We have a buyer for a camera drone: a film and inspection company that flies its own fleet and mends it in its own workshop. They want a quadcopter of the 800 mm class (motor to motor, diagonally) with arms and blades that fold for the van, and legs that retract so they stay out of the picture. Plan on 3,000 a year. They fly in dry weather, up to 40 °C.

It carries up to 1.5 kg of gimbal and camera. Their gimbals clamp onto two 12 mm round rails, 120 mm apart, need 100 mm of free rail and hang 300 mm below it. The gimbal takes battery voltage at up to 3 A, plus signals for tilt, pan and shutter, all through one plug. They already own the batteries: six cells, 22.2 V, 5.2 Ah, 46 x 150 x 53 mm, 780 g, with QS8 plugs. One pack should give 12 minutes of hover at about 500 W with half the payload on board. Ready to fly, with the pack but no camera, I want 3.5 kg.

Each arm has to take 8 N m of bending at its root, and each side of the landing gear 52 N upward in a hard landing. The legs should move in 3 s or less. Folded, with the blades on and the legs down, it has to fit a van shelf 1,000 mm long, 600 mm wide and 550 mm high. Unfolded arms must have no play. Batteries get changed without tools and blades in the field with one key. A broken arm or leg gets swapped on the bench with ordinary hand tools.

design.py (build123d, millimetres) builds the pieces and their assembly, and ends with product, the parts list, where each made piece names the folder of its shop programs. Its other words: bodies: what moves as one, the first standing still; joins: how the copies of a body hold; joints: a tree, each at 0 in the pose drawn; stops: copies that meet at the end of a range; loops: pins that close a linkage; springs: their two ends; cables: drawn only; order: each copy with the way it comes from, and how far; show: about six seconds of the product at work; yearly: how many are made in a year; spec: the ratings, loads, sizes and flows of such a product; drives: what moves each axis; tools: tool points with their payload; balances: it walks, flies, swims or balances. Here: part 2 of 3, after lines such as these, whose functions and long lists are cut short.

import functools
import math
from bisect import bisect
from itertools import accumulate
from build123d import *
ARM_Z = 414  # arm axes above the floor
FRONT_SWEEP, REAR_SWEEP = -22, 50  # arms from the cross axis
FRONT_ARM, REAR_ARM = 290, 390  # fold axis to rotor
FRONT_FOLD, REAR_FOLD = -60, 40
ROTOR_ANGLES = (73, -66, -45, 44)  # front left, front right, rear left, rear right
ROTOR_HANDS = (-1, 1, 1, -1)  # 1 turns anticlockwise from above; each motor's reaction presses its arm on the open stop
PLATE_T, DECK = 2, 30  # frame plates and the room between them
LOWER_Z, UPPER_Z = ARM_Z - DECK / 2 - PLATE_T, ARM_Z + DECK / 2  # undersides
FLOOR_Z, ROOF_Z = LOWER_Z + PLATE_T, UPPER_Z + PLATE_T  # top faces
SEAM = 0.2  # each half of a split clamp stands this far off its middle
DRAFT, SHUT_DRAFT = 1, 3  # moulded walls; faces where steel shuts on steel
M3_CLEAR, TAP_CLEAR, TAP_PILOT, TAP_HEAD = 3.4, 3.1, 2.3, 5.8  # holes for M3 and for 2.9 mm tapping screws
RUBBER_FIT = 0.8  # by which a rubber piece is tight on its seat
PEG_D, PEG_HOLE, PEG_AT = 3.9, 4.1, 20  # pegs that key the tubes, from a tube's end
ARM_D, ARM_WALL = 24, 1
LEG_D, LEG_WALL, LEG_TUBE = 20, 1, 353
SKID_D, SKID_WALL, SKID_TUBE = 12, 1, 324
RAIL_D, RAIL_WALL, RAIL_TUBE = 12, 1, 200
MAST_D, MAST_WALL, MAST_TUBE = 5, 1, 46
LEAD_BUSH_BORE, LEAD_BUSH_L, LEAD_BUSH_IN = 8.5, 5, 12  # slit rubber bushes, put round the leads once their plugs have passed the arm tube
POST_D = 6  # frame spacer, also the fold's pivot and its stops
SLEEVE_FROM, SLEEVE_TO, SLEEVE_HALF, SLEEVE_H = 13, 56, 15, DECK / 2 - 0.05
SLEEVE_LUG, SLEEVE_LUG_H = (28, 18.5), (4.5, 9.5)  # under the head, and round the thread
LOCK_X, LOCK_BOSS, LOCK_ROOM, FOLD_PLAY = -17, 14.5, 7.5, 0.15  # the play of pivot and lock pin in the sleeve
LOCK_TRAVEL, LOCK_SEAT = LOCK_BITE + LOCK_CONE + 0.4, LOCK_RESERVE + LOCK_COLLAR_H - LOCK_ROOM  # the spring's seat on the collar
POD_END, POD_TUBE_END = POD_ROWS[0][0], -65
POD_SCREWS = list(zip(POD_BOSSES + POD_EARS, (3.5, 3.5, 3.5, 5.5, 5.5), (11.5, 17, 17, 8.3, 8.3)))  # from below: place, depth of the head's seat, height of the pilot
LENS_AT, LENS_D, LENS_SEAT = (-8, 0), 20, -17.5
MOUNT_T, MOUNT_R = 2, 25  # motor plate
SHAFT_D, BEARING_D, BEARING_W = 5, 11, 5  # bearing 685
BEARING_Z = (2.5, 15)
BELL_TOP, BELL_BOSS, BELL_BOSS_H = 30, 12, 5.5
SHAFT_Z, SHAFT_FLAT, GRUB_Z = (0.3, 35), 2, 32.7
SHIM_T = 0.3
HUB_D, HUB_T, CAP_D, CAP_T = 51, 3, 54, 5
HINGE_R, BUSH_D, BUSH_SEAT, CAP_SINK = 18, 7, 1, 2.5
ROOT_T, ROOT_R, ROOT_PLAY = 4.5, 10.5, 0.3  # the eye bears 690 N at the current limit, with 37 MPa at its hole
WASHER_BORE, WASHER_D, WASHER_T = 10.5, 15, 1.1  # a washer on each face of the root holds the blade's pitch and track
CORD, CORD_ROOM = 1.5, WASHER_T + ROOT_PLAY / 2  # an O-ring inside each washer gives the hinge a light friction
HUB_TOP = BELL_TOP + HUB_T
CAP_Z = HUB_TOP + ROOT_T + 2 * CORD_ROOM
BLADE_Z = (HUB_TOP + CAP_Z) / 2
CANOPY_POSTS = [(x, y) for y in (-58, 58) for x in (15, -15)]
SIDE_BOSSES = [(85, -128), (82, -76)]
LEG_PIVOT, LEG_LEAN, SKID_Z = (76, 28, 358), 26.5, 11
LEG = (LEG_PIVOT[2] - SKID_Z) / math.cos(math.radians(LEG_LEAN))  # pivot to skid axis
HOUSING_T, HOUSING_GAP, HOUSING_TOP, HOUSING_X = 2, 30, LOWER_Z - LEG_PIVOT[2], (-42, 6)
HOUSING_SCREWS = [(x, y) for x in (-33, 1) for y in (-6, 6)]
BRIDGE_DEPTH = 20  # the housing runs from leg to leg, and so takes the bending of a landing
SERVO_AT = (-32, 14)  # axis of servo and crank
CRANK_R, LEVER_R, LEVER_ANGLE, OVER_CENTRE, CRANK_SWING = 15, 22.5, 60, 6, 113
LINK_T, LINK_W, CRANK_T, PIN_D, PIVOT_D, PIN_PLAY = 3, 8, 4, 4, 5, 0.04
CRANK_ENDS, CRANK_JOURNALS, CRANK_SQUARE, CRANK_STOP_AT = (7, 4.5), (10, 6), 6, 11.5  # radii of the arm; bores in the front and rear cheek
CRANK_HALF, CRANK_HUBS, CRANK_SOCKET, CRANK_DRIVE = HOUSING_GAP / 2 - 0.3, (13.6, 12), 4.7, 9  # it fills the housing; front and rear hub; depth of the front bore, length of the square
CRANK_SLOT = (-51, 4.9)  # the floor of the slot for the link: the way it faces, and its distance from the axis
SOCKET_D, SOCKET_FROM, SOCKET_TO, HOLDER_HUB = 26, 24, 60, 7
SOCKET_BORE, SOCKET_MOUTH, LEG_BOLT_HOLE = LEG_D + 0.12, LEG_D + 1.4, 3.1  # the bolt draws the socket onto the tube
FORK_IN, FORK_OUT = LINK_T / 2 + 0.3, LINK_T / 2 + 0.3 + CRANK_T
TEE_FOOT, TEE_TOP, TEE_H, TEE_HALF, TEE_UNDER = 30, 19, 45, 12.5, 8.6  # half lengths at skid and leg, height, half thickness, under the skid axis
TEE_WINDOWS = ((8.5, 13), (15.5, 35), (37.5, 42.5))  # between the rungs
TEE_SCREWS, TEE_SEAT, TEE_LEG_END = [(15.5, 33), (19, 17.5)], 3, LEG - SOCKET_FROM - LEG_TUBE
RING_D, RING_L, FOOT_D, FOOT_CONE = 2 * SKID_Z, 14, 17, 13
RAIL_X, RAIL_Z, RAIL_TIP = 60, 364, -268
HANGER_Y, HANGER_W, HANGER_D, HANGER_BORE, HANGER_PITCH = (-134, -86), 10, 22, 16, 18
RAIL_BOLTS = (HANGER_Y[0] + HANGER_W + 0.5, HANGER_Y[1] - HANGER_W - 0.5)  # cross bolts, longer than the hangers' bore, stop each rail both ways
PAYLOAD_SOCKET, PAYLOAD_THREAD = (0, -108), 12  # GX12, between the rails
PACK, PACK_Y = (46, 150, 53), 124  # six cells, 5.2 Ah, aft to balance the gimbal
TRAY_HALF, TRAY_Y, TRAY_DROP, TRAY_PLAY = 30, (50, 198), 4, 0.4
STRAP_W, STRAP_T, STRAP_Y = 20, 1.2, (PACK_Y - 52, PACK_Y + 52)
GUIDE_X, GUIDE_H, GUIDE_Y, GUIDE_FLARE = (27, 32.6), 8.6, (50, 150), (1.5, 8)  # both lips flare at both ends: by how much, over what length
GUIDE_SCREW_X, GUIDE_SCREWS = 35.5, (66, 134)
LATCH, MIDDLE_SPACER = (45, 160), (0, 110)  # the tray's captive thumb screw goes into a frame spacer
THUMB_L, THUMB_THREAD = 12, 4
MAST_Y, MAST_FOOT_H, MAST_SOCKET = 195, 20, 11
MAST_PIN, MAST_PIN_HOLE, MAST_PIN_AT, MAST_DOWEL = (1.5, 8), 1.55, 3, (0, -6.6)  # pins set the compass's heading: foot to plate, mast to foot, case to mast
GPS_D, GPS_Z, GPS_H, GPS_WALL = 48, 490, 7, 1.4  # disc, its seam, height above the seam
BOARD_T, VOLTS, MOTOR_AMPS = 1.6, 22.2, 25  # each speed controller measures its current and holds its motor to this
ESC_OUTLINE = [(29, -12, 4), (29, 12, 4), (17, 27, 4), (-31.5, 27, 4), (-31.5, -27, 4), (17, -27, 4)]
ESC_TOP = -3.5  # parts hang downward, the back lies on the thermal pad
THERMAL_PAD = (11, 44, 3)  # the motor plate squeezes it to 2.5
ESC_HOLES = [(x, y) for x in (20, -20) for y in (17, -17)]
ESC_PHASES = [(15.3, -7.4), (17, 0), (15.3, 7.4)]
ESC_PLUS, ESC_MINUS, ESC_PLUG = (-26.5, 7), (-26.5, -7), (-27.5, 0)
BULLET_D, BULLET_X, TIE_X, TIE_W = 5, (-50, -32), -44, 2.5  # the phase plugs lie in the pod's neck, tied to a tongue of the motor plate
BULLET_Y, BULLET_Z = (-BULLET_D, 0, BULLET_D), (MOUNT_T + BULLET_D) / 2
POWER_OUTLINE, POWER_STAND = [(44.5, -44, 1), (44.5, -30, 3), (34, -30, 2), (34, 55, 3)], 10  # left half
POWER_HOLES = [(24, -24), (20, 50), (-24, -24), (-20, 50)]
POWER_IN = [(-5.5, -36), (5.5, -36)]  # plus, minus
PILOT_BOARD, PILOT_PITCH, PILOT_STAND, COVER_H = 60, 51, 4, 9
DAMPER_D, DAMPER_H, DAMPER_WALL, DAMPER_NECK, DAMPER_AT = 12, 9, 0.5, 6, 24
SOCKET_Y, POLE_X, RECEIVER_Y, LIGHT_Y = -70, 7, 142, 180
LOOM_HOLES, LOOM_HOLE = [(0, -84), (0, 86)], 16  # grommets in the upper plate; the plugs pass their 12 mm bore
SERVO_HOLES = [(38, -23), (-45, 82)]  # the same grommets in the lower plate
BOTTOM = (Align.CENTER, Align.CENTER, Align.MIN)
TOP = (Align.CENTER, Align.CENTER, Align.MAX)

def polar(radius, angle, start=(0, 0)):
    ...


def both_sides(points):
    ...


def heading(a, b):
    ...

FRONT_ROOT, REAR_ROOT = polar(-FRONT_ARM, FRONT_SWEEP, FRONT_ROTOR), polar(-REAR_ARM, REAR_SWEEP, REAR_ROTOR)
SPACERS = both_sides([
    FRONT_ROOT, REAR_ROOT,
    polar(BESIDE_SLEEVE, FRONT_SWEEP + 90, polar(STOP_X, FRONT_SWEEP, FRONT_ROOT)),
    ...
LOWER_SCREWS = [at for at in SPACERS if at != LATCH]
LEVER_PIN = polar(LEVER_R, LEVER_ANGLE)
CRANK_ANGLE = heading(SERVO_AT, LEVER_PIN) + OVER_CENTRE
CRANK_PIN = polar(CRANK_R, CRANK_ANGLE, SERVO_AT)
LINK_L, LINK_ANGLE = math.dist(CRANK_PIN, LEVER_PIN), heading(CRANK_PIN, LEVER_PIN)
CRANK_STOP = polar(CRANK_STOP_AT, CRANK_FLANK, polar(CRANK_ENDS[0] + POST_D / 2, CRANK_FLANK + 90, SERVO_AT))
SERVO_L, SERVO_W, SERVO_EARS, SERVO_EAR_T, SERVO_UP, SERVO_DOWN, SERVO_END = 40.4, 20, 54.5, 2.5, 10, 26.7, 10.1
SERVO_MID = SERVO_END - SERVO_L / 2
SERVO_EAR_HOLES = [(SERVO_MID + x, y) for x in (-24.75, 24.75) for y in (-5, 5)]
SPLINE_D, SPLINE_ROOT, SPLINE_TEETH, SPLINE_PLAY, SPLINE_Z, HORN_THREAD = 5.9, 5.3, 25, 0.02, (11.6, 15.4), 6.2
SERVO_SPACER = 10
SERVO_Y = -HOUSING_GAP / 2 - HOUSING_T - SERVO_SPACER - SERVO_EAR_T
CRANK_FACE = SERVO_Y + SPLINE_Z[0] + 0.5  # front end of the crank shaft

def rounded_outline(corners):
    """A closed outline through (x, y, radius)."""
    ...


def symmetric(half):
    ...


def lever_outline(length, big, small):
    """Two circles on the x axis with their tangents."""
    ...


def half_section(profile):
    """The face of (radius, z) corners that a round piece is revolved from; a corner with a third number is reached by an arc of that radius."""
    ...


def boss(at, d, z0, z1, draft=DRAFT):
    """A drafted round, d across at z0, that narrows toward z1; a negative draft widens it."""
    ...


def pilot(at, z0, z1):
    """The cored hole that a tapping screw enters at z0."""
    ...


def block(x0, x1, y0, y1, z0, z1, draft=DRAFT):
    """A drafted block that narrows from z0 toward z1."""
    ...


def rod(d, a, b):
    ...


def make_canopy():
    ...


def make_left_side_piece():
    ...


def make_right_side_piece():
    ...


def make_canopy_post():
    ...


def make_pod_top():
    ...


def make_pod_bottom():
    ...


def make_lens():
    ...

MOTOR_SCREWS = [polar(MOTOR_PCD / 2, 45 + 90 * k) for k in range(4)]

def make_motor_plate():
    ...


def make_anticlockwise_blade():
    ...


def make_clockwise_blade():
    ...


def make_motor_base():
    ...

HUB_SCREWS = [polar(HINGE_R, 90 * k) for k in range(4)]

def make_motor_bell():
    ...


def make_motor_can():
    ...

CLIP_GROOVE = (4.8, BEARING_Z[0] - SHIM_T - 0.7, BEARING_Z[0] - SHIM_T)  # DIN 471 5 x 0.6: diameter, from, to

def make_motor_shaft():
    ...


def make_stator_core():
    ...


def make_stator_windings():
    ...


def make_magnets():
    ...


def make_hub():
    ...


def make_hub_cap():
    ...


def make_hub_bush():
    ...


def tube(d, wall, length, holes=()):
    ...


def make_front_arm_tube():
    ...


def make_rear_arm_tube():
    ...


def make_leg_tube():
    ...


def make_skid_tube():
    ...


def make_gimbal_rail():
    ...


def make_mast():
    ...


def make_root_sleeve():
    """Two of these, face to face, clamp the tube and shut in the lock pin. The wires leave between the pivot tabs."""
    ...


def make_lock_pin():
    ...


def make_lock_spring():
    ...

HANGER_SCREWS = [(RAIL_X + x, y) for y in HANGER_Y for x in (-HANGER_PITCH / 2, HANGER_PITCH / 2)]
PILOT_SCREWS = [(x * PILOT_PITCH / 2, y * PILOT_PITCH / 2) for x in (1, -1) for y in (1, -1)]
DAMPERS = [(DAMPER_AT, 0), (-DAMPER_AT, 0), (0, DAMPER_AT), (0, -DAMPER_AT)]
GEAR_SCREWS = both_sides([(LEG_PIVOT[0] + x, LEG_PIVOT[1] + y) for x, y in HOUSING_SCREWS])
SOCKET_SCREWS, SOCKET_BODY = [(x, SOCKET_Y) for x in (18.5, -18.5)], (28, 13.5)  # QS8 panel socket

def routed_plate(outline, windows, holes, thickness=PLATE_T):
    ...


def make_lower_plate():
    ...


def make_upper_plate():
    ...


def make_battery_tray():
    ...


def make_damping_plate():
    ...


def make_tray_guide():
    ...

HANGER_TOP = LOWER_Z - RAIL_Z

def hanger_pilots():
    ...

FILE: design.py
def make_rail_hanger():
    half, x = HANGER_W / 2, HANGER_PITCH / 2
    with BuildPart() as hanger:
        for side in (1, -1):
            add([boss((0, 0), HANGER_D, 0, side * half), block(-x - 4.5, x + 4.5, HANGER_TOP - 2.5, HANGER_TOP, 0, side * half, 0.5)])
            add([block(at - 3, at + 3, HANGER_TOP - 11, HANGER_TOP - 1, 0, side * 3) for at in (x, -x)])
            add(block(-1.2, 1.2, HANGER_D / 2 - 2, HANGER_TOP - 1, 0, side * (half - 0.5)))
        with BuildSketch():
            Polygon((-8, 4), (8, 4), (x + 1, HANGER_TOP - 2), (-x - 1, HANGER_TOP - 2), align=None)
        extrude(amount=1.3, both=True)
        add([boss((0, 0), HANGER_BORE, 0, side * half, -DRAFT) for side in (1, -1)], mode=Mode.SUBTRACT)
        add(hanger_pilots(), mode=Mode.SUBTRACT)
    return hanger.part


def make_rail_bush():
    bore, seat, half = (RAIL_D - RUBBER_FIT) / 2, HANGER_BORE / 2, HANGER_W / 2
    with BuildPart() as bush:
        revolve(half_section([(bore + 0.6, -half - 2), (seat + 0.3, -half - 2), (seat + 1, -half - 1), (seat + 1, -half), (seat, -half), (seat, half), (seat + 1.5, half), (seat + 1.5, half + 2),
                              (bore + 0.6, half + 2), (bore, half + 1), (bore, -half - 1)]))
    return bush.part


# ================================================================ retract
def cheek_outline():
    """Corners (x, z, radius) of the front cheek, from the bend downward: it carries the left servo. The rear cheek is the same, turned round."""
    (x0, x1), top, waist = HOUSING_X, HOUSING_TOP - 2 * HOUSING_T, HOUSING_TOP - BRIDGE_DEPTH
    left, right = ([(side * (LEG_PIVOT[0] + x), z, r) for x, z, r in [(x1, top, 0), (x1, -8, 6), *low, (x0, waist, 6)]]
                   for side, low in ((1, [(-10, -8, 3), (-10, -28, 3), (x0, -28, 3)]), (-1, [(-8, -8, 6), (x0, 4, 6)])))
    return left + right[::-1]


def cheek_holes(side):
    """(diameter, x, z) at the left (1) or right (-1) end of the front cheek."""
    holes = [(PIVOT_D, (0, 0)), (CRANK_JOURNALS[side < 0], SERVO_AT), (M3_CLEAR, CRANK_STOP), *((CLINCH_HOLE, at) for at in SERVO_SCREWS if side > 0)]
    return [(d, side * (LEG_PIVOT[0] + x), z) for d, (x, z) in holes]


SERVO_SCREWS = [(SERVO_AT[0] + y, SERVO_AT[1] + x) for x, y in SERVO_EAR_HOLES]
CLINCH_HOLE, HOUSING_HALF = 4.2, LEG_PIVOT[0] + HOUSING_X[1]
WEB_HOLES = [(x, y - LEG_PIVOT[1]) for x, y in GEAR_SCREWS]


def make_retract_housing():
    inside, t = HOUSING_GAP / 2, HOUSING_T
    with BuildPart() as housing:
        with BuildSketch(Plane.YZ):
            with Locations((0, HOUSING_TOP - 10)):
                RectangleRounded(2 * (inside + t), 20, 2 * t)
                RectangleRounded(2 * inside, 20 - 2 * t, t, mode=Mode.SUBTRACT)
            split(bisect_by=Plane.XZ.offset(2 * t - HOUSING_TOP), keep=Keep.BOTTOM)
        extrude(amount=HOUSING_HALF, both=True)
        for side in (1, -1):
            with BuildSketch(Plane((0, -side * inside, 0), x_dir=(side, 0, 0), z_dir=(0, -side, 0))):
                add(rounded_outline(cheek_outline()))
                for d, *at in cheek_holes(1) + cheek_holes(-1):
                    with Locations(tuple(at)):
                        Circle(d / 2, mode=Mode.SUBTRACT)
            extrude(amount=t)
        add([boss(at, CLINCH_HOLE, HOUSING_TOP, HOUSING_TOP - t, 0) for at in WEB_HOLES], mode=Mode.SUBTRACT)
    return housing.part


def spline_outline(play=0.0):
    return [polar((SPLINE_D if k % 4 < 2 else SPLINE_ROOT) / 2 + play, (k // 4 + (-0.15, 0.15, 0.35, 0.65)[k % 4]) * 360 / SPLINE_TEETH) for k in range(4 * SPLINE_TEETH)]


CRANK_BROACH, SPLINE_DEPTH, SPLINE_BORE_DEPTH = CRANK_SQUARE + 0.06, 4, 5.5


def crank_shaft_profile():
    """It runs in both cheeks, so that a landing loads the housing and not the servo. The servo keeps it in; a cone leads its square into the crank."""
    front, rear = ((d - PIN_PLAY) / 2 for d in CRANK_JOURNALS)
    shoulder, end = (y - CRANK_FACE for y in (CRANK_SOCKET - CRANK_HALF, HOUSING_GAP / 2 + HOUSING_T + 0.6))
    square = shoulder + CRANK_DRIVE - 0.5
    return [(0, 0), (front, 0), (front, shoulder - 0.5), (front - 0.5, shoulder), (4, shoulder), (4, square - 1.5), (rear, square), (rear, end - 0.8), (rear - 0.8, end), (0, end)]


def make_crank_shaft():
    profile = crank_shaft_profile()
    with BuildPart() as shaft:
        revolve(half_section(profile))
        with BuildSketch(Plane.XY.offset(profile[4][1])):
            Circle(CRANK_JOURNALS[0])
            Rectangle(CRANK_SQUARE, CRANK_SQUARE, mode=Mode.SUBTRACT)
        extrude(amount=CRANK_DRIVE, mode=Mode.SUBTRACT)
        Cylinder(SPLINE_ROOT / 2, SPLINE_BORE_DEPTH, align=BOTTOM, mode=Mode.SUBTRACT)
        with BuildSketch():
            Polygon(*spline_outline(SPLINE_PLAY), align=None)  # 25-tooth servo spline
        extrude(amount=SPLINE_DEPTH, mode=Mode.SUBTRACT)
    return shaft.part


def make_crank():
    """A forked arm between two hubs, which reach to the cheeks and take the link's load there."""
    (front, rear), (facing, floor) = CRANK_JOURNALS, CRANK_SLOT
    with BuildPart() as crank:
        extrude(lever_outline(CRANK_R, *CRANK_ENDS), FORK_OUT, both=True)
        add([boss((0, 0), d, 0, side * CRANK_HALF, 0) for d, side in zip(CRANK_HUBS, (-1, 1))])
        add(Rot(0, 0, facing) * block(floor, 2 * CRANK_R, -2 * CRANK_R, 2 * CRANK_R, -FORK_IN, FORK_IN, 0), mode=Mode.SUBTRACT)
        with Locations(Plane.YX.offset(CRANK_HALF)):
            CounterSinkHole(front / 2, front / 2 + 0.5, CRANK_SOCKET, 90)
        with BuildSketch(Plane.XY.offset(CRANK_SOCKET - CRANK_HALF)):
            Rectangle(CRANK_BROACH, CRANK_BROACH)
        extrude(amount=CRANK_DRIVE, mode=Mode.SUBTRACT)
        with Locations((CRANK_R, 0)):
            Hole(PIN_D / 2)
        Hole(rear / 2)
    return crank.part


def make_link():
    with BuildPart() as link:
        with BuildSketch():
            SlotCenterPoint((LINK_L / 2, 0), (0, 0), LINK_W)
            with Locations((0, 0), (LINK_L, 0)):
                Circle(PIN_D / 2, mode=Mode.SUBTRACT)
        extrude(amount=LINK_T)
    return link.part


E_CLIPS = {PIN_D: (3.2, 7, 0.6), PIVOT_D: (4, 9, 0.7)}  # DIN 6799: groove, outside, thickness


def clipped_end(d, grip):
    """A pin's journal, with the groove of its E-clip at grip."""
    r, (groove, _, t) = (d - PIN_PLAY) / 2, E_CLIPS[d]
    return [(r, grip), (groove / 2, grip), (groove / 2, grip + t + 0.1), (r, grip + t + 0.1), (r, grip + t + 1.1), (r - 0.3, grip + t + 1.4), (0, grip + t + 1.4)]


def headed_pin_profile(d, grip):
    return [(0, -1.5), (d / 2 + 1.2, -1.5), (d / 2 + 1.5, -1.2), (d / 2 + 1.5, 0), ((d - PIN_PLAY) / 2, 0), *clipped_end(d, grip)]


PIVOT_GRIP, LEVER_GRIP = HOUSING_GAP + 2 * HOUSING_T + 0.5, 2 * FORK_OUT + 0.3


def make_link_pin():
    with BuildPart() as pin:
        revolve(half_section(headed_pin_profile(PIN_D, LEVER_GRIP)))
    return pin.part


def make_leg_pivot_pin():
    with BuildPart() as pin:
        revolve(half_section(headed_pin_profile(PIVOT_D, PIVOT_GRIP)))
    return pin.part


HOLDER_LEVER, HOLDER_BOLT, HOLDER_SEAT = LEVER_ANGLE - LEG_LEAN, -SOCKET_FROM - PEG_AT, SOCKET_D / 2 + 2


def holder_neck():
    r, neck = SOCKET_D / 2, 3 - SOCKET_FROM
    return rounded_outline([(-r + 0.4, neck - 2, 1), (r - 0.4, neck - 2, 1), (HOLDER_HUB - 0.6, 0, 0), (0.6 - HOLDER_HUB, 0, 0)])


def holder_ear():
    """The lever, braced against the socket: a landing pushes on the brace instead of bending the ear."""
    tip, foot = polar(LEVER_R, HOLDER_LEVER), (SOCKET_D / 2 - 4, 3.5 - SOCKET_FROM)
    with BuildSketch(mode=Mode.PRIVATE) as ear:
        add(Rot(0, 0, HOLDER_LEVER) * lever_outline(LEVER_R, 6.6, 4.8))
        add(Location(tip, heading(tip, foot)) * lever_outline(math.dist(tip, foot), 4.8, 2))
        Polygon((0, 0), foot, tip, align=None)
    return ear.sketch


def fork_slot(reach=LEVER_R + 10):
    """Between the lever's two ears; it opens along x."""
    return Rot(0, 90, 0) * block(-FORK_IN, FORK_IN, 4 - SOCKET_FROM, LEVER_R - 3, 0, reach, -0.6)


def holder_blank():
    """The leg holder without its bores: y up the leg, z along the pivot."""
    r, neck = SOCKET_D / 2, 3 - SOCKET_FROM
    with BuildPart() as holder:
        extrude(holder_ear(), FORK_OUT, taper=DRAFT)
        mirror(about=Plane.XY)
        with BuildSketch():
            Polygon((0, -SOCKET_TO), (r - 0.6, -SOCKET_TO), (r, 0.6 - SOCKET_TO), (r, neck - 1.5), (r - 2, neck), (0, neck + 0.3), align=None)
        revolve(axis=Axis.Y)
        add(fork_slot(), mode=Mode.SUBTRACT)
        for side in (1, -1):
            extrude(holder_neck(), side * 10.5, taper=DRAFT)
            extrude(Pos(0, 0, side * 1.6) * rounded_outline([(-9.2, neck + 0.8, 1), (9.2, neck + 0.8, 1), (4.2, -4, 0), (-4.2, -4, 0)]), side * 15, taper=-DRAFT, mode=Mode.SUBTRACT)
            add([boss((0, 0), 2 * HOLDER_HUB, 0, side * (HOUSING_GAP / 2 - 0.3)), boss((0, HOLDER_BOLT), 8.5, 0, side * HOLDER_SEAT)])
    return holder.part


def make_leg_holder():
    with BuildPart() as holder:
        add(holder_blank())
        with Locations(Plane.XZ.offset(SOCKET_TO)):
            CounterSinkHole(SOCKET_BORE / 2, SOCKET_MOUTH / 2, SOCKET_TO - SOCKET_FROM, 90)
        for at, d in (((0, 0), PIVOT_D), (polar(LEVER_R, HOLDER_LEVER), PIN_D), ((0, HOLDER_BOLT), LEG_BOLT_HOLE)):
            add(boss(at, d, -20, 20, 0), mode=Mode.SUBTRACT)
    return holder.part


# ================================================================ skid
def tee_envelope():
    """x along the skid, y up the leg."""
    with BuildPart() as tee:
        extrude(Pos(0, 0, SEAM) * rounded_outline(symmetric([(TEE_FOOT, -TEE_UNDER - 2, 0), (TEE_FOOT, 7, 10), (TEE_TOP, TEE_H, 3)])), TEE_HALF - SEAM, taper=SHUT_DRAFT)
        with BuildSketch(Plane.YZ):
            with BuildLine():
                RadiusArc((-TEE_UNDER, SEAM), polar(TEE_UNDER, 112), TEE_UNDER + 0.8)
                Polyline(polar(TEE_UNDER, 112), (11.5, TEE_HALF + 1), (TEE_H + 1, TEE_HALF + 1), (TEE_H + 1, SEAM), (-TEE_UNDER, SEAM))
            make_face()
        extrude(amount=TEE_FOOT + 1, both=True, mode=Mode.INTERSECT)
    return tee.part


def tee_wells():
    return [boss(at, TAP_HEAD, TEE_SEAT, TEE_HALF + 1, -0.6) for at in TEE_SCREWS]


def make_tee_half():
    """Two of these, face to face, clamp leg and skid."""
    roof = LEG_D / 2 + 0.2
    with BuildPart() as tee:
        add(tee_envelope())
        add([block(-40, 40, y0, y1, 0, roof - (y0 < 10)) for y0, y1 in TEE_WINDOWS], mode=Mode.SUBTRACT)
        add([block(*sorted((side * 1.2, side * (TEE_FOOT - 3.2))), 2.6, TEE_WINDOWS[0][0] + 1, 0, 8.4) for side in (1, -1)], mode=Mode.SUBTRACT)  # cored out over the skid
        add([boss((side * x, y), d, roof, SEAM) for x, y in TEE_SCREWS for side, d in ((1, 8.8), (-1, 6.4))])
        add([rod(SKID_D, (-40, 0, 0), (40, 0, 0)), rod(LEG_D, (0, TEE_LEG_END - 0.5, 0), (0, TEE_H + 1, 0)), *tee_wells()], mode=Mode.SUBTRACT)
        add([boss((0, TEE_LEG_END + PEG_AT), PEG_D, roof, LEG_D / 2 - 1.5), boss((0, 0), PEG_D, SKID_D / 2 + 1, SKID_D / 2 - 1.5)])
        add([boss(at, TAP_CLEAR, 0, TEE_SEAT, 0) for at in TEE_SCREWS] + [pilot((-x, y), 0, TEE_HALF) for x, y in TEE_SCREWS], mode=Mode.SUBTRACT)
    return tee.part


def make_skid_foot():
    bore, mouth = (SKID_D - RUBBER_FIT) / 2, -RING_L - FOOT_CONE
    with BuildPart() as foot:
        revolve(half_section([(0, 0), (bore, 0), (bore, mouth + 1), (bore + 0.7, mouth), (bore + 1.6, mouth), (FOOT_D / 2 + 1.2, -RING_L - 2), (FOOT_D / 2 + 1.3, -RING_L),
                              (FOOT_D / 2, -RING_L), (FOOT_D / 2, 0), (FOOT_D / 2 + 0.8, 0), (FOOT_D / 2 + 0.8, 0.5), (2.5, 4.5, -9), (0, 4.5)]))  # the rim keeps the ring on
    return foot.part


def make_skid_ring():
    bore = (FOOT_D - RUBBER_FIT) / 2
    with BuildPart() as ring:
        revolve(half_section([(bore, 0), (RING_D / 2 - 1.5, 0), (RING_D / 2, 1.5, -1.5), (RING_D / 2, RING_L - 1.5), (RING_D / 2 - 1.5, RING_L, -1.5), (bore, RING_L)]))
    return ring.part


# ================================================================ mast and antenna case
MAST_FOOT_PROFILE = [(0, 0), (8.4, 0), (8.7, 0.3), (8.7, 3), (5.5, 3), (4.5, 4), (4.5, MAST_FOOT_H - 0.5), (4, MAST_FOOT_H), (0, MAST_FOOT_H)]
MAST_BORE, GPS_FLOOR, GPS_CABLE, GPS_SLOT = MAST_D + 0.1, -4, (-12, -2), (5, 10)  # the lead's plug passes the slot
GPS_PEGS, GPS_PEG_D = [(16, 0), (0, 16)], 2  # the receiver fits on them one way only
FOOT_PIN_Z, GPS_PIN_Z = MAST_FOOT_H - MAST_SOCKET + MAST_PIN_AT, GPS_FLOOR - MAST_PIN_AT


def cross_hole(z):
    return rod(MAST_PIN_HOLE, (-MAST_D, 0, z), (MAST_D, 0, z))


def make_mast_foot():
    with BuildPart() as foot:
        revolve(half_section(MAST_FOOT_PROFILE))
        add([boss((0, 0), MAST_BORE, MAST_FOOT_H, MAST_FOOT_H - MAST_SOCKET, 0), boss((0, 0), 3, 0, MAST_FOOT_H, 0)], mode=Mode.SUBTRACT)
        add([boss(MAST_DOWEL, MAST_PIN_HOLE, 0, MAST_FOOT_H, 0), cross_hole(FOOT_PIN_Z)], mode=Mode.SUBTRACT)
    return foot.part


def antenna_moulding():
    (x, y), (half_x, half_y) = GPS_CABLE, (size / 2 for size in GPS_SLOT)
    r, w, low = GPS_D / 2, GPS_WALL, GPS_FLOOR
    with BuildPart() as base:
        revolve(half_section([(0, low), (MAST_BORE / 2, low), (MAST_BORE / 2 + 0.06, low - 6), (3.9, low - 6), (4.1, low), (r - 3.2, low), (r - 0.02, -1, -3.3), (r, 0), (r - w - 0.1, 0), (r - w - 0.15, 1.5),
                              (r - w - 1.1, 1.5), (r - w - 1.2, -1), (r - 4, low + w), (0, low + w)]))
        add(block(x - half_x, x + half_x, y - half_y, y + half_y, low + w, low - 1, -SHUT_DRAFT), mode=Mode.SUBTRACT)
        add([boss(at, GPS_PEG_D, low + w, low + w + BOARD_T) for at in GPS_PEGS])
    return base.part


def make_antenna_base():
    with BuildPart() as base:
        add(antenna_moulding())
        add(cross_hole(GPS_PIN_Z), mode=Mode.SUBTRACT)
    return base.part


def make_antenna_cap():
    r, w = GPS_D / 2, GPS_WALL
    with BuildPart() as cap:
        revolve(half_section([(r - w, 0), (r, 0), (r - 0.1, 2), (r - 4, GPS_H - 1.2, -4), (3, GPS_H, -150), (0, GPS_H), (0, GPS_H - w), (3, GPS_H - w), (r - 4.1, GPS_H - 1.2 - w, 148), (r - w - 0.05, 2, 2.7)]))
    return cap.part


# ================================================================ boards
WIRE_HOLES = {18: 2.15, 14: 3, 10: 4.4}  # by AWG


def board_corners(width, length, radius=3):
    return symmetric([(width / 2, -length / 2, radius), (width / 2, length / 2, radius)])


def make_speed_controller():
    return routed_plate(ESC_OUTLINE, [], {2.2: ESC_HOLES, WIRE_HOLES[18]: ESC_PHASES, WIRE_HOLES[14]: [ESC_PLUS, ESC_MINUS]}, BOARD_T)


def make_power_board():
    return routed_plate(symmetric(POWER_OUTLINE), [], {3.2: POWER_HOLES, WIRE_HOLES[10]: POWER_IN}, BOARD_T)


def make_flight_controller():
    return routed_plate(board_corners(PILOT_BOARD, PILOT_BOARD), [], {3.2: PILOT_SCREWS}, BOARD_T)


COVER_WALL, COVER_RIM, COVER_CORNER, COVER_BAY = 1.3, 1, 3, 3.6  # the flange round the hood; radii of the hood's corners and of its bays round the screws
COVER_FILLET = 0.7  # inside corners; outside they have one wall more
COVER_NOTCH, USB_NOTCH = (18, 6), (6, 5)  # half width and height


def cover_hood(wall=0.0):
    """The raised middle, with a bay at each screw; with wall, the room inside it."""
    edge, near = PILOT_BOARD / 2 - COVER_RIM - wall, PILOT_PITCH / 2 - COVER_BAY - wall
    corner = [(edge, near, COVER_CORNER - wall), (near, near, COVER_BAY + wall), (near, edge, COVER_CORNER - wall)]
    with BuildPart(mode=Mode.PRIVATE) as hood:
        extrude(rounded_outline(symmetric([(x, -y, r) for x, y, r in corner[::-1]] + corner)), COVER_H - wall)
        draft(hood.faces() - hood.faces().filter_by(Plane.XY), Plane.XY, SHUT_DRAFT)
        fillet(hood.faces().sort_by(Axis.Z)[-1].edges(), COVER_FILLET + COVER_WALL - wall)
    return hood.part


def cover_envelope():
    with BuildPart() as cover:
        extrude(rounded_outline(board_corners(PILOT_BOARD, PILOT_BOARD)), COVER_WALL, taper=SHUT_DRAFT)
        add(cover_hood())
        fillet(cover.faces().filter_by(Plane.XY).sort_by(Axis.Z)[1].inner_wires()[0].edges(), COVER_FILLET)
    return cover.part


def cover_notch(half, high):
    return rounded_outline(symmetric([(half, 0, 0), (half - high * math.tan(math.radians(SHUT_DRAFT)), high, COVER_FILLET)]))


def make_controller_cover():
    with BuildPart() as cover:
        add(cover_envelope())
        add(cover_hood(COVER_WALL), mode=Mode.SUBTRACT)
        extrude(Plane.XZ * cover_notch(*COVER_NOTCH), PILOT_BOARD, both=True, mode=Mode.SUBTRACT)
        extrude(Plane.YZ * cover_notch(*USB_NOTCH), PILOT_BOARD, mode=Mode.SUBTRACT)
        with Locations(PILOT_SCREWS):
            Hole(M3_CLEAR / 2)
    return cover.part


# ================================================================ bought parts
def screw(d, length, head, key):
    """head: the corners of its outline above the seat; key: across flats and depth of its socket."""
    with BuildPart() as part:
        revolve(half_section([(0, -length), (d / 2 - 0.35, -length), (d / 2, 0.35 - length), (d / 2, 0), *head, (0, head[-1][1])]))
        with BuildSketch(Plane.XY.offset(head[-1][1])):
            RegularPolygon(key[0] / 2, 6, major_radius=False)
        extrude(amount=-key[1], mode=Mode.SUBTRACT)
    return part.part


def make_button_screw(length):
    return screw(3, length, [(2.85, 0), (2.85, 0.3), (1.25, 1.65, -3)], (2, 1.1))


def make_cap_screw(length):
    return screw(3, length, [(2.75, 0), (2.75, 2.7), (2.45, 3)], (2.5, 1.6))


def make_grub_screw():
    return screw(3, 3, [(1.3, 0)], (1.5, 1.2))


def make_tapping_screw(length):
    with BuildPart() as part:
        revolve(half_section([(0, -length), (0.3, -length), (1.45, 2.3 - length), (1.45, 0), (2.75, 0), (2.75, 1.4), (1.8, 2.4), (0, 2.4)]))
        with BuildSketch(Plane.XY.offset(2.4)):
            Rectangle(3, 0.7)
            Rectangle(0.7, 3)
        extrude(amount=-1.3, mode=Mode.SUBTRACT)
    return part.part


def make_thumb_screw():
    with BuildPart() as part:
        revolve(half_section([(0, -THUMB_L), (1, -THUMB_L), (1.5, 0.5 - THUMB_L), (1.5, THUMB_THREAD - THUMB_L), (1.1, THUMB_THREAD - THUMB_L), (1.1, 0), (3, 0), (3, 5), (6, 5), (6, 7.5), (0, 7.5)]))
        with Locations((0, 0, 6.25)), PolarLocations(6, 18):
            Cylinder(0.4, 2.5, mode=Mode.SUBTRACT)
    return part.part


def make_ring(bore, outside, length):
    return tube(outside, (outside - bore) / 2, length)


def make_lead_bush():
    with BuildPart() as bush:
        add(make_ring(LEAD_BUSH_BORE, ARM_D - 2 * ARM_WALL + RUBBER_FIT, LEAD_BUSH_L))
        add(block(0, ARM_D, -0.15, 0.15, 0, LEAD_BUSH_L, 0), mode=Mode.SUBTRACT)
    return bush.part


def make_cable_tie():
    """Round three plugs and the tongue that they lie on."""
    half, top, under = 1.5 * BULLET_D, BULLET_Z + BULLET_D / 2, -MOUNT_T / 2
    with BuildPart() as tie:
        with BuildSketch(Plane.YZ):
            add(rounded_outline(symmetric([(half + 1, under - 1, 1), (half + 1, top + 1, BULLET_D / 2 + 1)])))
            add(rounded_outline(symmetric([(half, under, 0), (half, top, BULLET_D / 2)])), mode=Mode.SUBTRACT)
        extrude(amount=TIE_W / 2, both=True)
    return tie.part


def make_dowel():
    with BuildPart() as dowel:
        Cylinder(MAST_PIN[0] / 2, MAST_PIN[1], align=BOTTOM)
        chamfer(dowel.edges().filter_by(GeomType.CIRCLE), 0.15)
    return dowel.part


def make_o_ring():
    with BuildPart() as ring:
        Torus((BUSH_D + CORD) / 2, CORD / 2)
    return ring.part


def make_hex(flats, length, thread=3):
    with BuildPart() as part:
        with BuildSketch():
            RegularPolygon(flats / 2, 6, major_radius=False)
            Circle(thread / 2, mode=Mode.SUBTRACT)
        extrude(amount=length)
    return part.part


def make_lock_nut():
    with BuildPart() as nut:
        add(make_hex(5.5, 2.4))
        revolve(half_section([(1.5, 2.4), (2.6, 2.4), (2.2, 4), (1.5, 4)]))
    return nut.part


def make_clinch_nut():
    with BuildPart() as nut:
        revolve(half_section([(1.5, -0.9), (CLINCH_HOLE / 2, -0.9), (CLINCH_HOLE / 2, 0), (3.15, 0), (3.15, 1.5), (1.5, 1.5)]))
    return nut.part


def make_e_clip(d):
    groove, outside, t = E_CLIPS[d]
    with BuildPart() as clip:
        with BuildSketch():
            Circle(outside / 2)
            Circle(groove / 2, mode=Mode.SUBTRACT)
            Polygon((0, -0.42 * groove), (0.35 * groove, -0.42 * groove), (outside, -groove), (outside, groove), (0.35 * groove, 0.42 * groove), (0, 0.42 * groove), align=None, mode=Mode.SUBTRACT)
        extrude(amount=t)
    return clip.part


def make_circlip():
    inner = CLIP_GROOVE[0] / 2  # DIN 471 5 x 0.6
    with BuildPart() as clip:
        with BuildSketch():
            with Locations((0, 0.22)):
                Circle(inner + 0.88)
            with Locations((-1.25, -0.6 * inner), (1.25, -0.6 * inner)):
                Rectangle(1.7, inner + 2.5, align=(Align.CENTER, Align.MAX))
            Circle(inner + 2.5, mode=Mode.INTERSECT)
            Circle(inner, mode=Mode.SUBTRACT)
            Rectangle(0.8, inner + 5, align=(Align.CENTER, Align.MAX), mode=Mode.SUBTRACT)
            with Locations((-1.25, -3.7), (1.25, -3.7)):
                Circle(0.5, mode=Mode.SUBTRACT)
        extrude(amount=0.6)
    return clip.part


def make_grommet(bore, hole, flange):
    """In a frame plate whose top face lies at z = 0."""
    with BuildPart() as grommet:
        revolve(half_section([(bore / 2, -PLATE_T - 2), (flange / 2 - 0.8, -PLATE_T - 2), (flange / 2, -PLATE_T - 1), (flange / 2, -PLATE_T), (hole / 2, -PLATE_T), (hole / 2, 0),
                              (flange / 2, 0), (flange / 2, 1), (flange / 2 - 0.8, 2), (bore / 2, 2)]))
    return grommet.part


def make_damper():
    """A hollow ball between two plates, with a neck and a head in each."""
    neck, half, bore = DAMPER_NECK / 2, DAMPER_H / 2, DAMPER_NECK / 2 - 1
    seat, r, lip = neck + 1, DAMPER_D / 2, half - 0.8
    with BuildPart() as damper:
        with BuildSketch(Plane.XZ):
            with BuildLine():
                Polyline((bore, lip), (bore, half + PLATE_T + 1.5), (neck, half + PLATE_T + 1.5), (seat, half + PLATE_T + 0.5), (seat, half + PLATE_T), (neck, half + PLATE_T), (neck, half), (seat, half), (seat, lip))
                Line((bore, lip), (seat - 0.7, lip))
                mirror(about=Plane.XZ)
                ThreePointArc((seat, lip), (r, 0), (seat, -lip))
                ThreePointArc((seat - 0.7, lip), (r - DAMPER_WALL, 0), (seat - 0.7, -lip))
            make_face()
        revolve(axis=Axis.Z)
    return damper.part


def make_rail_plug():
    with BuildPart() as plug:
        revolve(half_section([(0, -9), (4.4, -9), (RAIL_D / 2 - RAIL_WALL + 0.2, -8), (RAIL_D / 2 - RAIL_WALL + 0.2, 0), (RAIL_D / 2, 0), (RAIL_D / 2, 1.5), (4.5, 3, -1.5), (1.8, 3), (1.5, 1), (0, 1)]))
    return plug.part


def make_box(length, width, height, radius):
    with BuildPart() as box:
        Box(length, width, height, align=BOTTOM)
        fillet(box.edges().filter_by(Axis.Z), radius)
    return box.part


def make_battery():
    with BuildPart() as pack:
        Box(*PACK, align=TOP)
        fillet(pack.edges(), 3)
    return pack.part


def make_strap():
    width, high = PACK[0], PACK[2] + PLATE_T
    with BuildPart() as strap:
        with BuildSketch(Plane.XZ):
            with Locations((0, PLATE_T - high / 2)):
                RectangleRounded(width + 2 * STRAP_T, high + 2 * STRAP_T, 1.2 + STRAP_T)
                RectangleRounded(width, high, 1.2, mode=Mode.SUBTRACT)
        extrude(amount=STRAP_W / 2, both=True)
    return strap.part


def make_battery_socket():
    """QS8 panel socket: its flange lies on the lower plate at z = 0, and it opens downward."""
    with BuildPart() as socket:
        add(make_box(44, 15, 4.5, 3))
        add(Pos(0, 0, -8) * make_box(*SOCKET_BODY, 16, 1.6))
        add(Pos(0, 0, -8) * make_box(SOCKET_BODY[0] - 3, SOCKET_BODY[1] - 3, 11, 1), mode=Mode.SUBTRACT)
        add([boss((x, 0), 7, 8, 11, 0) for x in (POLE_X, -POLE_X)])
        with Locations([(x, 0) for x, _ in SOCKET_SCREWS]):
            Hole(1.5)
    return socket.part


def make_battery_plug():
    with BuildPart() as plug:
        add(Pos(0, 0, -8) * make_box(SOCKET_BODY[0] - 2.96, SOCKET_BODY[1] - 2.96, 11, 1))
        add(Pos(0, 0, -24) * make_box(*SOCKET_BODY, 16, 1.6))
    return plug.part


PAYLOAD_SOCKET_H = 9


def make_payload_socket():
    """GX12 panel socket: its flange lies under the lower plate at z = 0, and it opens downward."""
    r = PAYLOAD_THREAD / 2
    with BuildPart() as socket:
        revolve(half_section([(0, -1), (r - 1.2, -1), (r - 1.2, -7.5), (r, -7.5), (r, -1.5), (r + 1.5, -1.5), (r + 1.5, 0), (r, 0), (r, 6), (r - 1.5, 6), (r - 1.5, PAYLOAD_SOCKET_H), (0, PAYLOAD_SOCKET_H)]))
        with Locations((0, 0, -1)), PolarLocations(2.8, 6):
            Cylinder(0.5, 5, align=TOP)
    return socket.part


def make_satellite_receiver():
    with BuildPart() as module:
        Cylinder(19, 1.6, align=BOTTOM)
        with Locations((0, 0, 1.6)):
            Box(25, 25, 4, align=BOTTOM)
        with Locations(GPS_PEGS):
            Hole((GPS_PEG_D + 0.1) / 2)
    return module.part


def make_servo_case():
    with BuildPart() as case:
        add(Pos(SERVO_MID, 0, -SERVO_DOWN) * make_box(SERVO_L, SERVO_W, SERVO_UP + SERVO_DOWN, 1))
        with BuildSketch():
            with Locations((SERVO_MID, 0)):
                RectangleRounded(SERVO_EARS, SERVO_W, 1.6)
            with Locations(SERVO_EAR_HOLES):
                Circle(2.2, mode=Mode.SUBTRACT)
        extrude(amount=SERVO_EAR_T)
        add([boss((0, 0), 13, SERVO_UP, SPLINE_Z[0], 0), boss((-8, 0), 10, SERVO_UP, SPLINE_Z[0], 0)])
        add(boss((0, 0), SPLINE_D + 0.1, SPLINE_Z[0], SPLINE_Z[0] - 3.5, 0), mode=Mode.SUBTRACT)
    return case.part

def make_servo_output():
    with BuildPart() as output:
        add(boss((0, 0), SPLINE_D, SPLINE_Z[0] - 3.5, SPLINE_Z[0], 0))
        with BuildSketch(Plane.XY.offset(SPLINE_Z[0])):
            Polygon(*spline_outline(), align=None)
        extrude(amount=SPLINE_Z[1] - SPLINE_Z[0])
        with Locations((0, 0, SPLINE_Z[1])):
            Hole(1.5, HORN_THREAD)
    return output.part


# ================================================================ places
FLIP, UPRIGHT = Rot(180, 0, 0), Rot(90, 0, 0)
ARMS = ["front left", "front right", "rear left", "rear right"]
ARM_LENGTHS, ARM_SIDES = (FRONT_ARM, FRONT_ARM, REAR_ARM, REAR_ARM), (1, -1, 1, -1)
ARM_FOLDS = (FRONT_FOLD, -FRONT_FOLD, REAR_FOLD, -REAR_FOLD)
ROOTS = [Location((side * x, y, ARM_Z), (0, 0, sweep if side > 0 else 180 - sweep)) for (x, y), sweep in ((FRONT_ROOT, FRONT_SWEEP), (REAR_ROOT, REAR_SWEEP)) for side in (1, -1)]
PODS = [root * Pos(length, 0, 0) for root, length in zip(ROOTS, ARM_LENGTHS)]
MOTORS = [pod * Pos(0, 0, MOUNT_T / 2) for pod in PODS]
ROTORS = [Location(motor.position, (0, 0, angle)) for motor, angle in zip(MOTORS, ROTOR_ANGLES)]
BLADES = [[rotor * Rot(0, 0, turn) * Pos(HINGE_R, 0, BLADE_Z) for turn in (0, 180)] for rotor in ROTORS]
ALONG_ARM = Pos(SLEEVE_FROM, 0, 0) * Rot(0, 90, 0)
LEGS = ["left", "right"]
RETRACTS = [Location((side * LEG_PIVOT[0], *LEG_PIVOT[1:]), (0, 0, 90 - 90 * side)) for side in (1, -1)]  # the right one is the left one turned round
SERVOS = [r * Location(Plane((SERVO_AT[0], SERVO_Y, SERVO_AT[1]), x_dir=(0, 0, 1), z_dir=(0, 1, 0))) for r in RETRACTS]
HOLDERS = [r * UPRIGHT * Rot(0, 0, LEG_LEAN) for r in RETRACTS]
TEES = [h * Pos(0, -LEG, 0) * Rot(0, 90, 0) for h in HOLDERS]
SKID_ENDS = [t * Rot(0, turn, 0) * Pos(0, 0, SKID_TUBE / 2) for t in TEES for turn in (90, -90)]
HANGERS = [Pos(side * RAIL_X, y, RAIL_Z) * UPRIGHT for side in (1, -1) for y in HANGER_Y]
TRAY_Z = LOWER_Z - TRAY_DROP - PLATE_T
POWER_Z, FLOAT_Z = FLOOR_Z + POWER_STAND, ROOF_Z + DAMPER_H
PILOT_Z = FLOAT_Z + PLATE_T + PILOT_STAND
RAIL_CROSSINGS = [Pos(side * RAIL_X, y, RAIL_Z) * Rot(0, 90 * side, 0) for side in (1, -1) for y in RAIL_BOLTS]
GUIDES = [Location((0, 0, LOWER_Z)), Location((0, sum(GUIDE_Y), LOWER_Z), (0, 0, 180))]


def linkage(at, y, turn=0):
    """A place in the retract, with z pointing aft."""
    return Pos(at[0], y, at[1]) * Rot(-90, 0, 0) * Rot(0, 0, -turn)


def from_above(places, z):
    return [Pos(x, y, z) for x, y in places]


def from_below(places, z):
    return [Pos(x, y, z) * FLIP for x, y in places]


if __name__ == "__main__":
    pod_top, pod_bottom, lens, motor_plate, controller = make_pod_top(), make_pod_bottom(), make_lens(), make_motor_plate(), make_speed_controller()
    base, core, windings, bell, can, magnets, shaft = make_motor_base(), make_stator_core(), make_stator_windings(), make_motor_bell(), make_motor_can(), make_magnets(), make_motor_shaft()
    inner_ring, outer_ring, shim, circlip = make_ring(SHAFT_D, 6.9, BEARING_W), make_ring(6.94, BEARING_D, BEARING_W), make_ring(SHAFT_D, 7, SHIM_T), make_circlip()
    hub, cap, bush, washer, blades = make_hub(), make_hub_cap(), make_hub_bush(), make_ring(WASHER_BORE, WASHER_D, WASHER_T), {1: make_anticlockwise_blade(), -1: make_clockwise_blade()}
    sleeve, lock_pin, lock_spring, front_tube, rear_tube = make_root_sleeve(), make_lock_pin(), make_lock_spring(), make_front_arm_tube(), make_rear_arm_tube()
    o_ring, lead_bush, bullet, tie, dowel = make_o_ring(), make_lead_bush(), make_ring(2, BULLET_D, BULLET_X[1] - BULLET_X[0]), make_cable_tie(), make_dowel()
    servo, output, crank, link, holder = make_servo_case(), make_servo_output(), make_crank(), make_link(), make_leg_holder()
    crank_shaft, link_pin, pivot_pin, small_clip, large_clip = make_crank_shaft(), make_link_pin(), make_leg_pivot_pin(), make_e_clip(PIN_D), make_e_clip(PIVOT_D)
    leg_tube, tee, skid, foot, ring = make_leg_tube(), make_tee_half(), make_skid_tube(), make_skid_foot(), make_skid_ring()
    rail, hanger, rail_bush, rail_plug, guide, strap = make_gimbal_rail(), make_rail_hanger(), make_rail_bush(), make_rail_plug(), make_tray_guide(), make_strap()
    spacer, servo_spacer, standoff, damper, canopy_post = make_ring(3, POST_D, DECK), make_ring(3.2, POST_D, SERVO_SPACER), make_hex(5.5, POWER_STAND), make_damper(), make_canopy_post()
    small_grommet, large_grommet, pad = make_grommet(5, 8, 11), make_grommet(12, LOOM_HOLE, 21), make_box(*THERMAL_PAD, 1)
    m3x6, m3x8, m3x16, m3x35, grub = make_button_screw(6), make_button_screw(8), make_cap_screw(16), make_cap_screw(35), make_grub_screw()
    m3x14, m3x18, short_spacer = make_button_screw(14), make_cap_screw(18), make_ring(3.2, POST_D, PILOT_STAND)
    short_tapper, long_tapper, lock_nut, clinch_nut = make_tapping_screw(9.5), make_tapping_screw(13), make_lock_nut(), make_clinch_nut()

    assembly = Compound(children=[
        Pos(0, 0, LOWER_Z) * make_lower_plate(),  # Lower plate-1
        Pos(0, 0, UPPER_Z) * make_upper_plate(),  # Upper plate-1
        *[p * spacer for p in from_above(SPACERS, FLOOR_Z)],  # Frame spacer
        *[p * m3x8 for p in from_below(LOWER_SCREWS, LOWER_Z)],  # Lower frame screw, thread lock
        *[p * m3x8 for p in from_above(SPACERS, ROOF_Z)],  # Upper frame screw, thread lock
        Pos() * make_left_side_piece(),  # Left side piece-1
        Pos() * make_right_side_piece(),  # Right side piece-1
        *[p * short_tapper for p in from_below(both_sides(SIDE_BOSSES), LOWER_Z) + from_above(both_sides(SIDE_BOSSES), ROOF_Z)],  # Side screw
        Pos() * make_canopy(),  # Canopy-1
        *[p * canopy_post for p in from_above(CANOPY_POSTS, ROOF_Z)],  # Canopy post
        *[p * small_grommet for p in from_above(CANOPY_POSTS, ROOF_Z)],  # Canopy grommet
        *[p * large_grommet for p in from_above(LOOM_HOLES, ROOF_Z)],  # Loom grommet
        *[p * large_grommet for p in from_above(SERVO_HOLES, FLOOR_Z)],  # Servo lead grommet

        *[r * side * sleeve for r in ROOTS for side in (FLIP, Pos())],  # Root sleeve half
        *[r * side * Pos(*SLEEVE_LUG, SLEEVE_LUG_H[0]) * long_tapper for r in ROOTS for side in (FLIP, Pos())],  # Sleeve screw
        *[r * Pos(LOCK_X, 0, 0) * lock_pin for r in ROOTS],  # Lock pin
        *[r * Pos(LOCK_X, 0, LOCK_SEAT) * lock_spring for r in ROOTS],  # Lock spring
        *[r * ALONG_ARM * front_tube for r in ROOTS[:2]],  # Front arm tube
        *[r * ALONG_ARM * rear_tube for r in ROOTS[2:]],  # Rear arm tube
        *[r * ALONG_ARM * Pos(0, 0, LEAD_BUSH_IN) * lead_bush for r in ROOTS],  # Root cable grommet
        *[p * Pos(POD_TUBE_END - LEAD_BUSH_L, 0, 0) * Rot(0, 90, 0) * lead_bush for p in PODS],  # Pod cable grommet
        *[p * pod_top for p in PODS[:2]],  # Front pod top
        *[p * pod_top for p in PODS[2:]],  # Rear pod top
        *[p * pod_bottom for p in PODS[:2]],  # Front pod bottom
        *[p * pod_bottom for p in PODS[2:]],  # Rear pod bottom
        *[p * Pos(*at, -seat) * FLIP * long_tapper for p in PODS for at, seat, _ in POD_SCREWS],  # Pod screw
        *[p * Pos(*LENS_AT, LENS_SEAT) * lens for p in PODS],  # Light lens
        *[p * Pos(0, 0, ESC_TOP) * FLIP * controller for p in PODS],  # Speed controller
        *[p * Pos(0, 0, ESC_TOP) * pad for p in PODS],  # Thermal pad
        *[p * Pos(BULLET_X[0], y, BULLET_Z) * Rot(0, 90, 0) * bullet for p in PODS for y in BULLET_Y],  # Phase plug
        *[p * Pos(TIE_X, 0, 0) * tie for p in PODS],  # Cable tie
        *[p * Pos(0, 0, -MOUNT_T / 2) * motor_plate for p in PODS],  # Motor plate
        *[p * at * m3x6 for p in PODS for at in from_below(MOTOR_SCREWS, -MOUNT_T / 2)],  # Motor screw, thread lock

        *[m * base for m in MOTORS],  # Motor base
        *[m * core for m in MOTORS],  # Stator core
        *[m * windings for m in MOTORS],  # Stator windings
        *[m * Pos(0, 0, z) * outer_ring for m in MOTORS for z in BEARING_Z],  # Motor bearing outer ring
        *[r * Pos(0, 0, z) * inner_ring for r in ROTORS for z in BEARING_Z],  # Motor bearing inner ring
        *[r * shaft for r in ROTORS],  # Motor shaft
        *[r * bell for r in ROTORS],  # Motor bell
        *[r * can for r in ROTORS],  # Motor can
        *[r * magnets for r in ROTORS],  # Rotor magnets
        *[r * Pos(SHAFT_FLAT + 3, 0, GRUB_Z) * Rot(0, 90, 0) * grub for r in ROTORS],  # Grub screw, thread lock
        *[r * Pos(0, 0, BEARING_Z[0] - SHIM_T) * shim for r in ROTORS],  # Shaft shim
        *[r * Pos(0, 0, CLIP_GROOVE[1]) * circlip for r in ROTORS],  # Shaft circlip

        *[r * Pos(0, 0, BELL_TOP) * hub for r in ROTORS],  # Propeller hub
        *[r * Pos(0, 0, CAP_Z) * cap for r in ROTORS],  # Hub cap
        *[r * at * bush for r in ROTORS for at in from_above(HUB_SCREWS, HUB_TOP - BUSH_SEAT)],  # Hub bush
        *[r * at * m3x18 for r in ROTORS for at in from_above(HUB_SCREWS, CAP_Z + CAP_T - CAP_SINK)],  # Hub screw, nylon patch
        *[b * Pos(0, 0, z) * washer for pair in BLADES for b in pair for z in (HUB_TOP - BLADE_Z, CAP_Z - BLADE_Z - WASHER_T)],  # Blade washer
        *[b * Pos(0, 0, side * (ROOT_T + CORD_ROOM) / 2) * o_ring for pair in BLADES for b in pair for side in (-1, 1)],  # Blade friction ring
        *[b * blades[1] for pair, hand in zip(BLADES, ROTOR_HANDS) if hand > 0 for b in pair],  # Anticlockwise propeller blade
        *[b * blades[-1] for pair, hand in zip(BLADES, ROTOR_HANDS) if hand < 0 for b in pair],  # Clockwise propeller blade

        Pos(0, *LEG_PIVOT[1:]) * make_retract_housing(),  # Retract housing-1
        *[r * at * clinch_nut for r in RETRACTS for at in from_below(HOUSING_SCREWS, HOUSING_TOP - HOUSING_T)],  # Clinch nut
        *[r * at * m3x6 for r in RETRACTS for at in from_above(HOUSING_SCREWS, HOUSING_TOP + PLATE_T)],  # Housing screw, thread lock
        *[s * servo for s in SERVOS],  # Servo case
        *[s * Rot(0, 0, 90 - CRANK_ANGLE) * output for s in SERVOS],  # Servo output
        *[s * at * m3x16 for s in SERVOS for at in from_below(SERVO_EAR_HOLES, 0)],  # Servo screw, thread lock
        *[s * at * servo_spacer for s in SERVOS for at in from_above(SERVO_EAR_HOLES, SERVO_EAR_T)],  # Servo spacer
        *[r * linkage(at, -HOUSING_GAP / 2) * clinch_nut for r in RETRACTS for at in SERVO_SCREWS],  # Cheek clinch nut
        *[r * linkage(SERVO_AT, CRANK_FACE, CRANK_ANGLE) * crank_shaft for r in RETRACTS],  # Crank shaft
        *[r * linkage(SERVO_AT, 0, CRANK_ANGLE) * crank for r in RETRACTS],  # Crank
        *[r * linkage(CRANK_PIN, -LINK_T / 2, LINK_ANGLE) * link for r in RETRACTS],  # Link
        *[r * linkage(at, -FORK_OUT) * link_pin for r in RETRACTS for at in (CRANK_PIN, LEVER_PIN)],  # Link pin
        *[r * linkage(at, LEVER_GRIP - FORK_OUT, turn) * small_clip for r in RETRACTS for at, turn in ((CRANK_PIN, 90), (LEVER_PIN, 180))],  # Link pin clip
        *[r * linkage(CRANK_STOP, -HOUSING_GAP / 2) * spacer for r in RETRACTS],  # Crank stop
        *[r * linkage(CRANK_STOP, 0) * side * Pos(0, 0, HOUSING_GAP / 2 + HOUSING_T) * m3x8 for r in RETRACTS for side in (FLIP, Pos())],  # Stop screw, thread lock
        *[r * linkage((0, 0), -HOUSING_GAP / 2 - HOUSING_T) * pivot_pin for r in RETRACTS],  # Leg pivot pin
        *[r * linkage((0, 0), PIVOT_GRIP - HOUSING_GAP / 2 - HOUSING_T, 180) * large_clip for r in RETRACTS],  # Pivot pin clip
        *[h * holder for h in HOLDERS],  # Leg holder
        *[h * Pos(0, HOLDER_BOLT, HOLDER_SEAT) * m3x35 for h in HOLDERS],  # Leg bolt
        *[h * Pos(0, HOLDER_BOLT, -HOLDER_SEAT) * FLIP * lock_nut for h in HOLDERS],  # Leg nut
        *[h * Pos(0, -SOCKET_FROM - LEG_TUBE, 0) * Rot(-90, 0, 0) * leg_tube for h in HOLDERS],  # Leg tube
        *[t * Rot(0, turn, 0) * tee for t in TEES for turn in (180, 0)],  # T joint half
        *[t * Rot(0, turn, 0) * at * long_tapper for t in TEES for turn in (180, 0) for at in from_above(TEE_SCREWS, TEE_SEAT)],  # T joint screw
        *[end * FLIP * skid for end in SKID_ENDS[::2]],  # Skid tube
        *[end * foot for end in SKID_ENDS],  # Skid foot
        *[end * Pos(0, 0, -RING_L) * ring for end in SKID_ENDS],  # Skid ring

        *[h * hanger for h in HANGERS],  # Rail hanger
        *[h * rail_bush for h in HANGERS],  # Rail bush
        *[p * short_tapper for p in from_above(both_sides(HANGER_SCREWS), FLOOR_Z)],  # Hanger screw
        *[Pos(x, RAIL_TIP + RAIL_TUBE, RAIL_Z) * UPRIGHT * rail for x in (RAIL_X, -RAIL_X)],  # Gimbal rail
        *[Pos(x, y, RAIL_Z) * Rot(turn, 0, 0) * rail_plug for x in (RAIL_X, -RAIL_X) for y, turn in ((RAIL_TIP, 90), (RAIL_TIP + RAIL_TUBE, -90))],  # Rail plug
        *[c * Pos(0, 0, RAIL_D / 2) * m3x18 for c in RAIL_CROSSINGS],  # Rail bolt
        *[c * FLIP * Pos(0, 0, RAIL_D / 2) * lock_nut for c in RAIL_CROSSINGS],  # Rail nut
        Pos(*PAYLOAD_SOCKET, LOWER_Z) * make_payload_socket(),  # Payload socket-1
        Pos(*PAYLOAD_SOCKET, FLOOR_Z) * make_hex(14, 2.5, PAYLOAD_THREAD),  # Payload socket nut-1
        *[g * guide for g in GUIDES],  # Tray guide
        *[p * short_tapper for p in from_above(both_sides([(GUIDE_SCREW_X, y) for y in GUIDE_SCREWS]), FLOOR_Z)],  # Guide screw
        Pos(0, 0, TRAY_Z) * make_battery_tray(),  # Battery tray-1
        Pos(*LATCH, TRAY_Z + PLATE_T) * make_ring(3.2, POST_D, TRAY_DROP),  # Tray spacer-1
        Pos(*LATCH, TRAY_Z) * FLIP * make_thumb_screw(),  # Tray thumb screw-1
        Pos(0, PACK_Y, TRAY_Z) * make_battery(),  # Battery-1
        *[Pos(0, y, TRAY_Z) * strap for y in STRAP_Y],  # Battery strap
        Pos(0, SOCKET_Y, FLOOR_Z) * make_battery_socket(),  # Battery socket-1
        Pos(0, SOCKET_Y, FLOOR_Z) * make_battery_plug(),  # Battery plug-1
        *[p * m3x6 for p in from_below(SOCKET_SCREWS, LOWER_Z)],  # Socket screw, nylon patch

        *[p * standoff for p in from_above(POWER_HOLES, FLOOR_Z)],  # Board standoff
        Pos(0, 0, POWER_Z) * make_power_board(),  # Power board-1
        *[p * m3x6 for p in from_below(POWER_HOLES, LOWER_Z) + from_above(POWER_HOLES, POWER_Z + BOARD_T)],  # Board screw, thread lock
        *[p * damper for p in from_above(DAMPERS, ROOF_Z + DAMPER_H / 2)],  # Damper
        Pos(0, 0, FLOAT_Z) * make_damping_plate(),  # Damping plate-1
        *[p * short_spacer for p in from_above(PILOT_SCREWS, FLOAT_Z + PLATE_T)],  # Controller spacer
        Pos(0, 0, PILOT_Z) * make_flight_controller(),  # Flight controller-1
        Pos(0, 0, PILOT_Z + BOARD_T) * make_controller_cover(),  # Controller cover-1
        *[p * m3x14 for p in from_above(PILOT_SCREWS, PILOT_Z + BOARD_T + COVER_WALL)],  # Controller screw
        *[p * lock_nut for p in from_below(PILOT_SCREWS, FLOAT_Z)],  # Controller nut
        Pos(0, RECEIVER_Y, ROOF_Z) * make_box(26, 42, 12, 2),  # Radio receiver-1
        Pos(0, LIGHT_Y, FLOOR_Z) * make_box(24, 16, 9, 2),  # Status light-1
        Pos(0, MAST_Y, ROOF_Z) * make_mast_foot(),  # Mast foot-1
        Pos(0, MAST_Y, UPPER_Z) * FLIP * m3x8,  # Mast screw, thread lock-1
        Pos(0, MAST_Y, GPS_Z + GPS_FLOOR - MAST_TUBE) * make_mast(),  # Mast-1
        Pos(MAST_DOWEL[0], MAST_Y + MAST_DOWEL[1], ROOF_Z - 1 - MAST_PIN[1] / 2) * dowel,  # Mast dowel-1
        *[Pos(-MAST_PIN[1] / 2, MAST_Y, z) * Rot(0, 90, 0) * dowel for z in (ROOF_Z + FOOT_PIN_Z, GPS_Z + GPS_PIN_Z)],  # Mast pin
        Pos(0, MAST_Y, GPS_Z) * make_antenna_base(),  # Antenna base-1
        Pos(0, MAST_Y, GPS_Z + GPS_FLOOR + GPS_WALL) * make_satellite_receiver(),  # Satellite receiver-1
        Pos(0, MAST_Y, GPS_Z) * make_antenna_cap(),  # Antenna cap-1
    ])


# ================================================================ product
WORLD, UP, DOWN = Pos(), (0, 0, 1), (0, 0, -1)


def point(place, *at):
    return [round(v, 3) for v in (place * Pos(*at)).position]


def way(place, *direction):
    return [round(v, 5) for v in ((place * Pos(*direction)).position - place.position).normalized()]


def copies(name, unit=0, each=1):
    """The copies of a piece that belong to one arm, rotor or leg."""
    return [f"{name}-{unit * each + i + 1}" for i in range(each)]


def one(name, unit=0):
    return f"{name}-{unit + 1}"
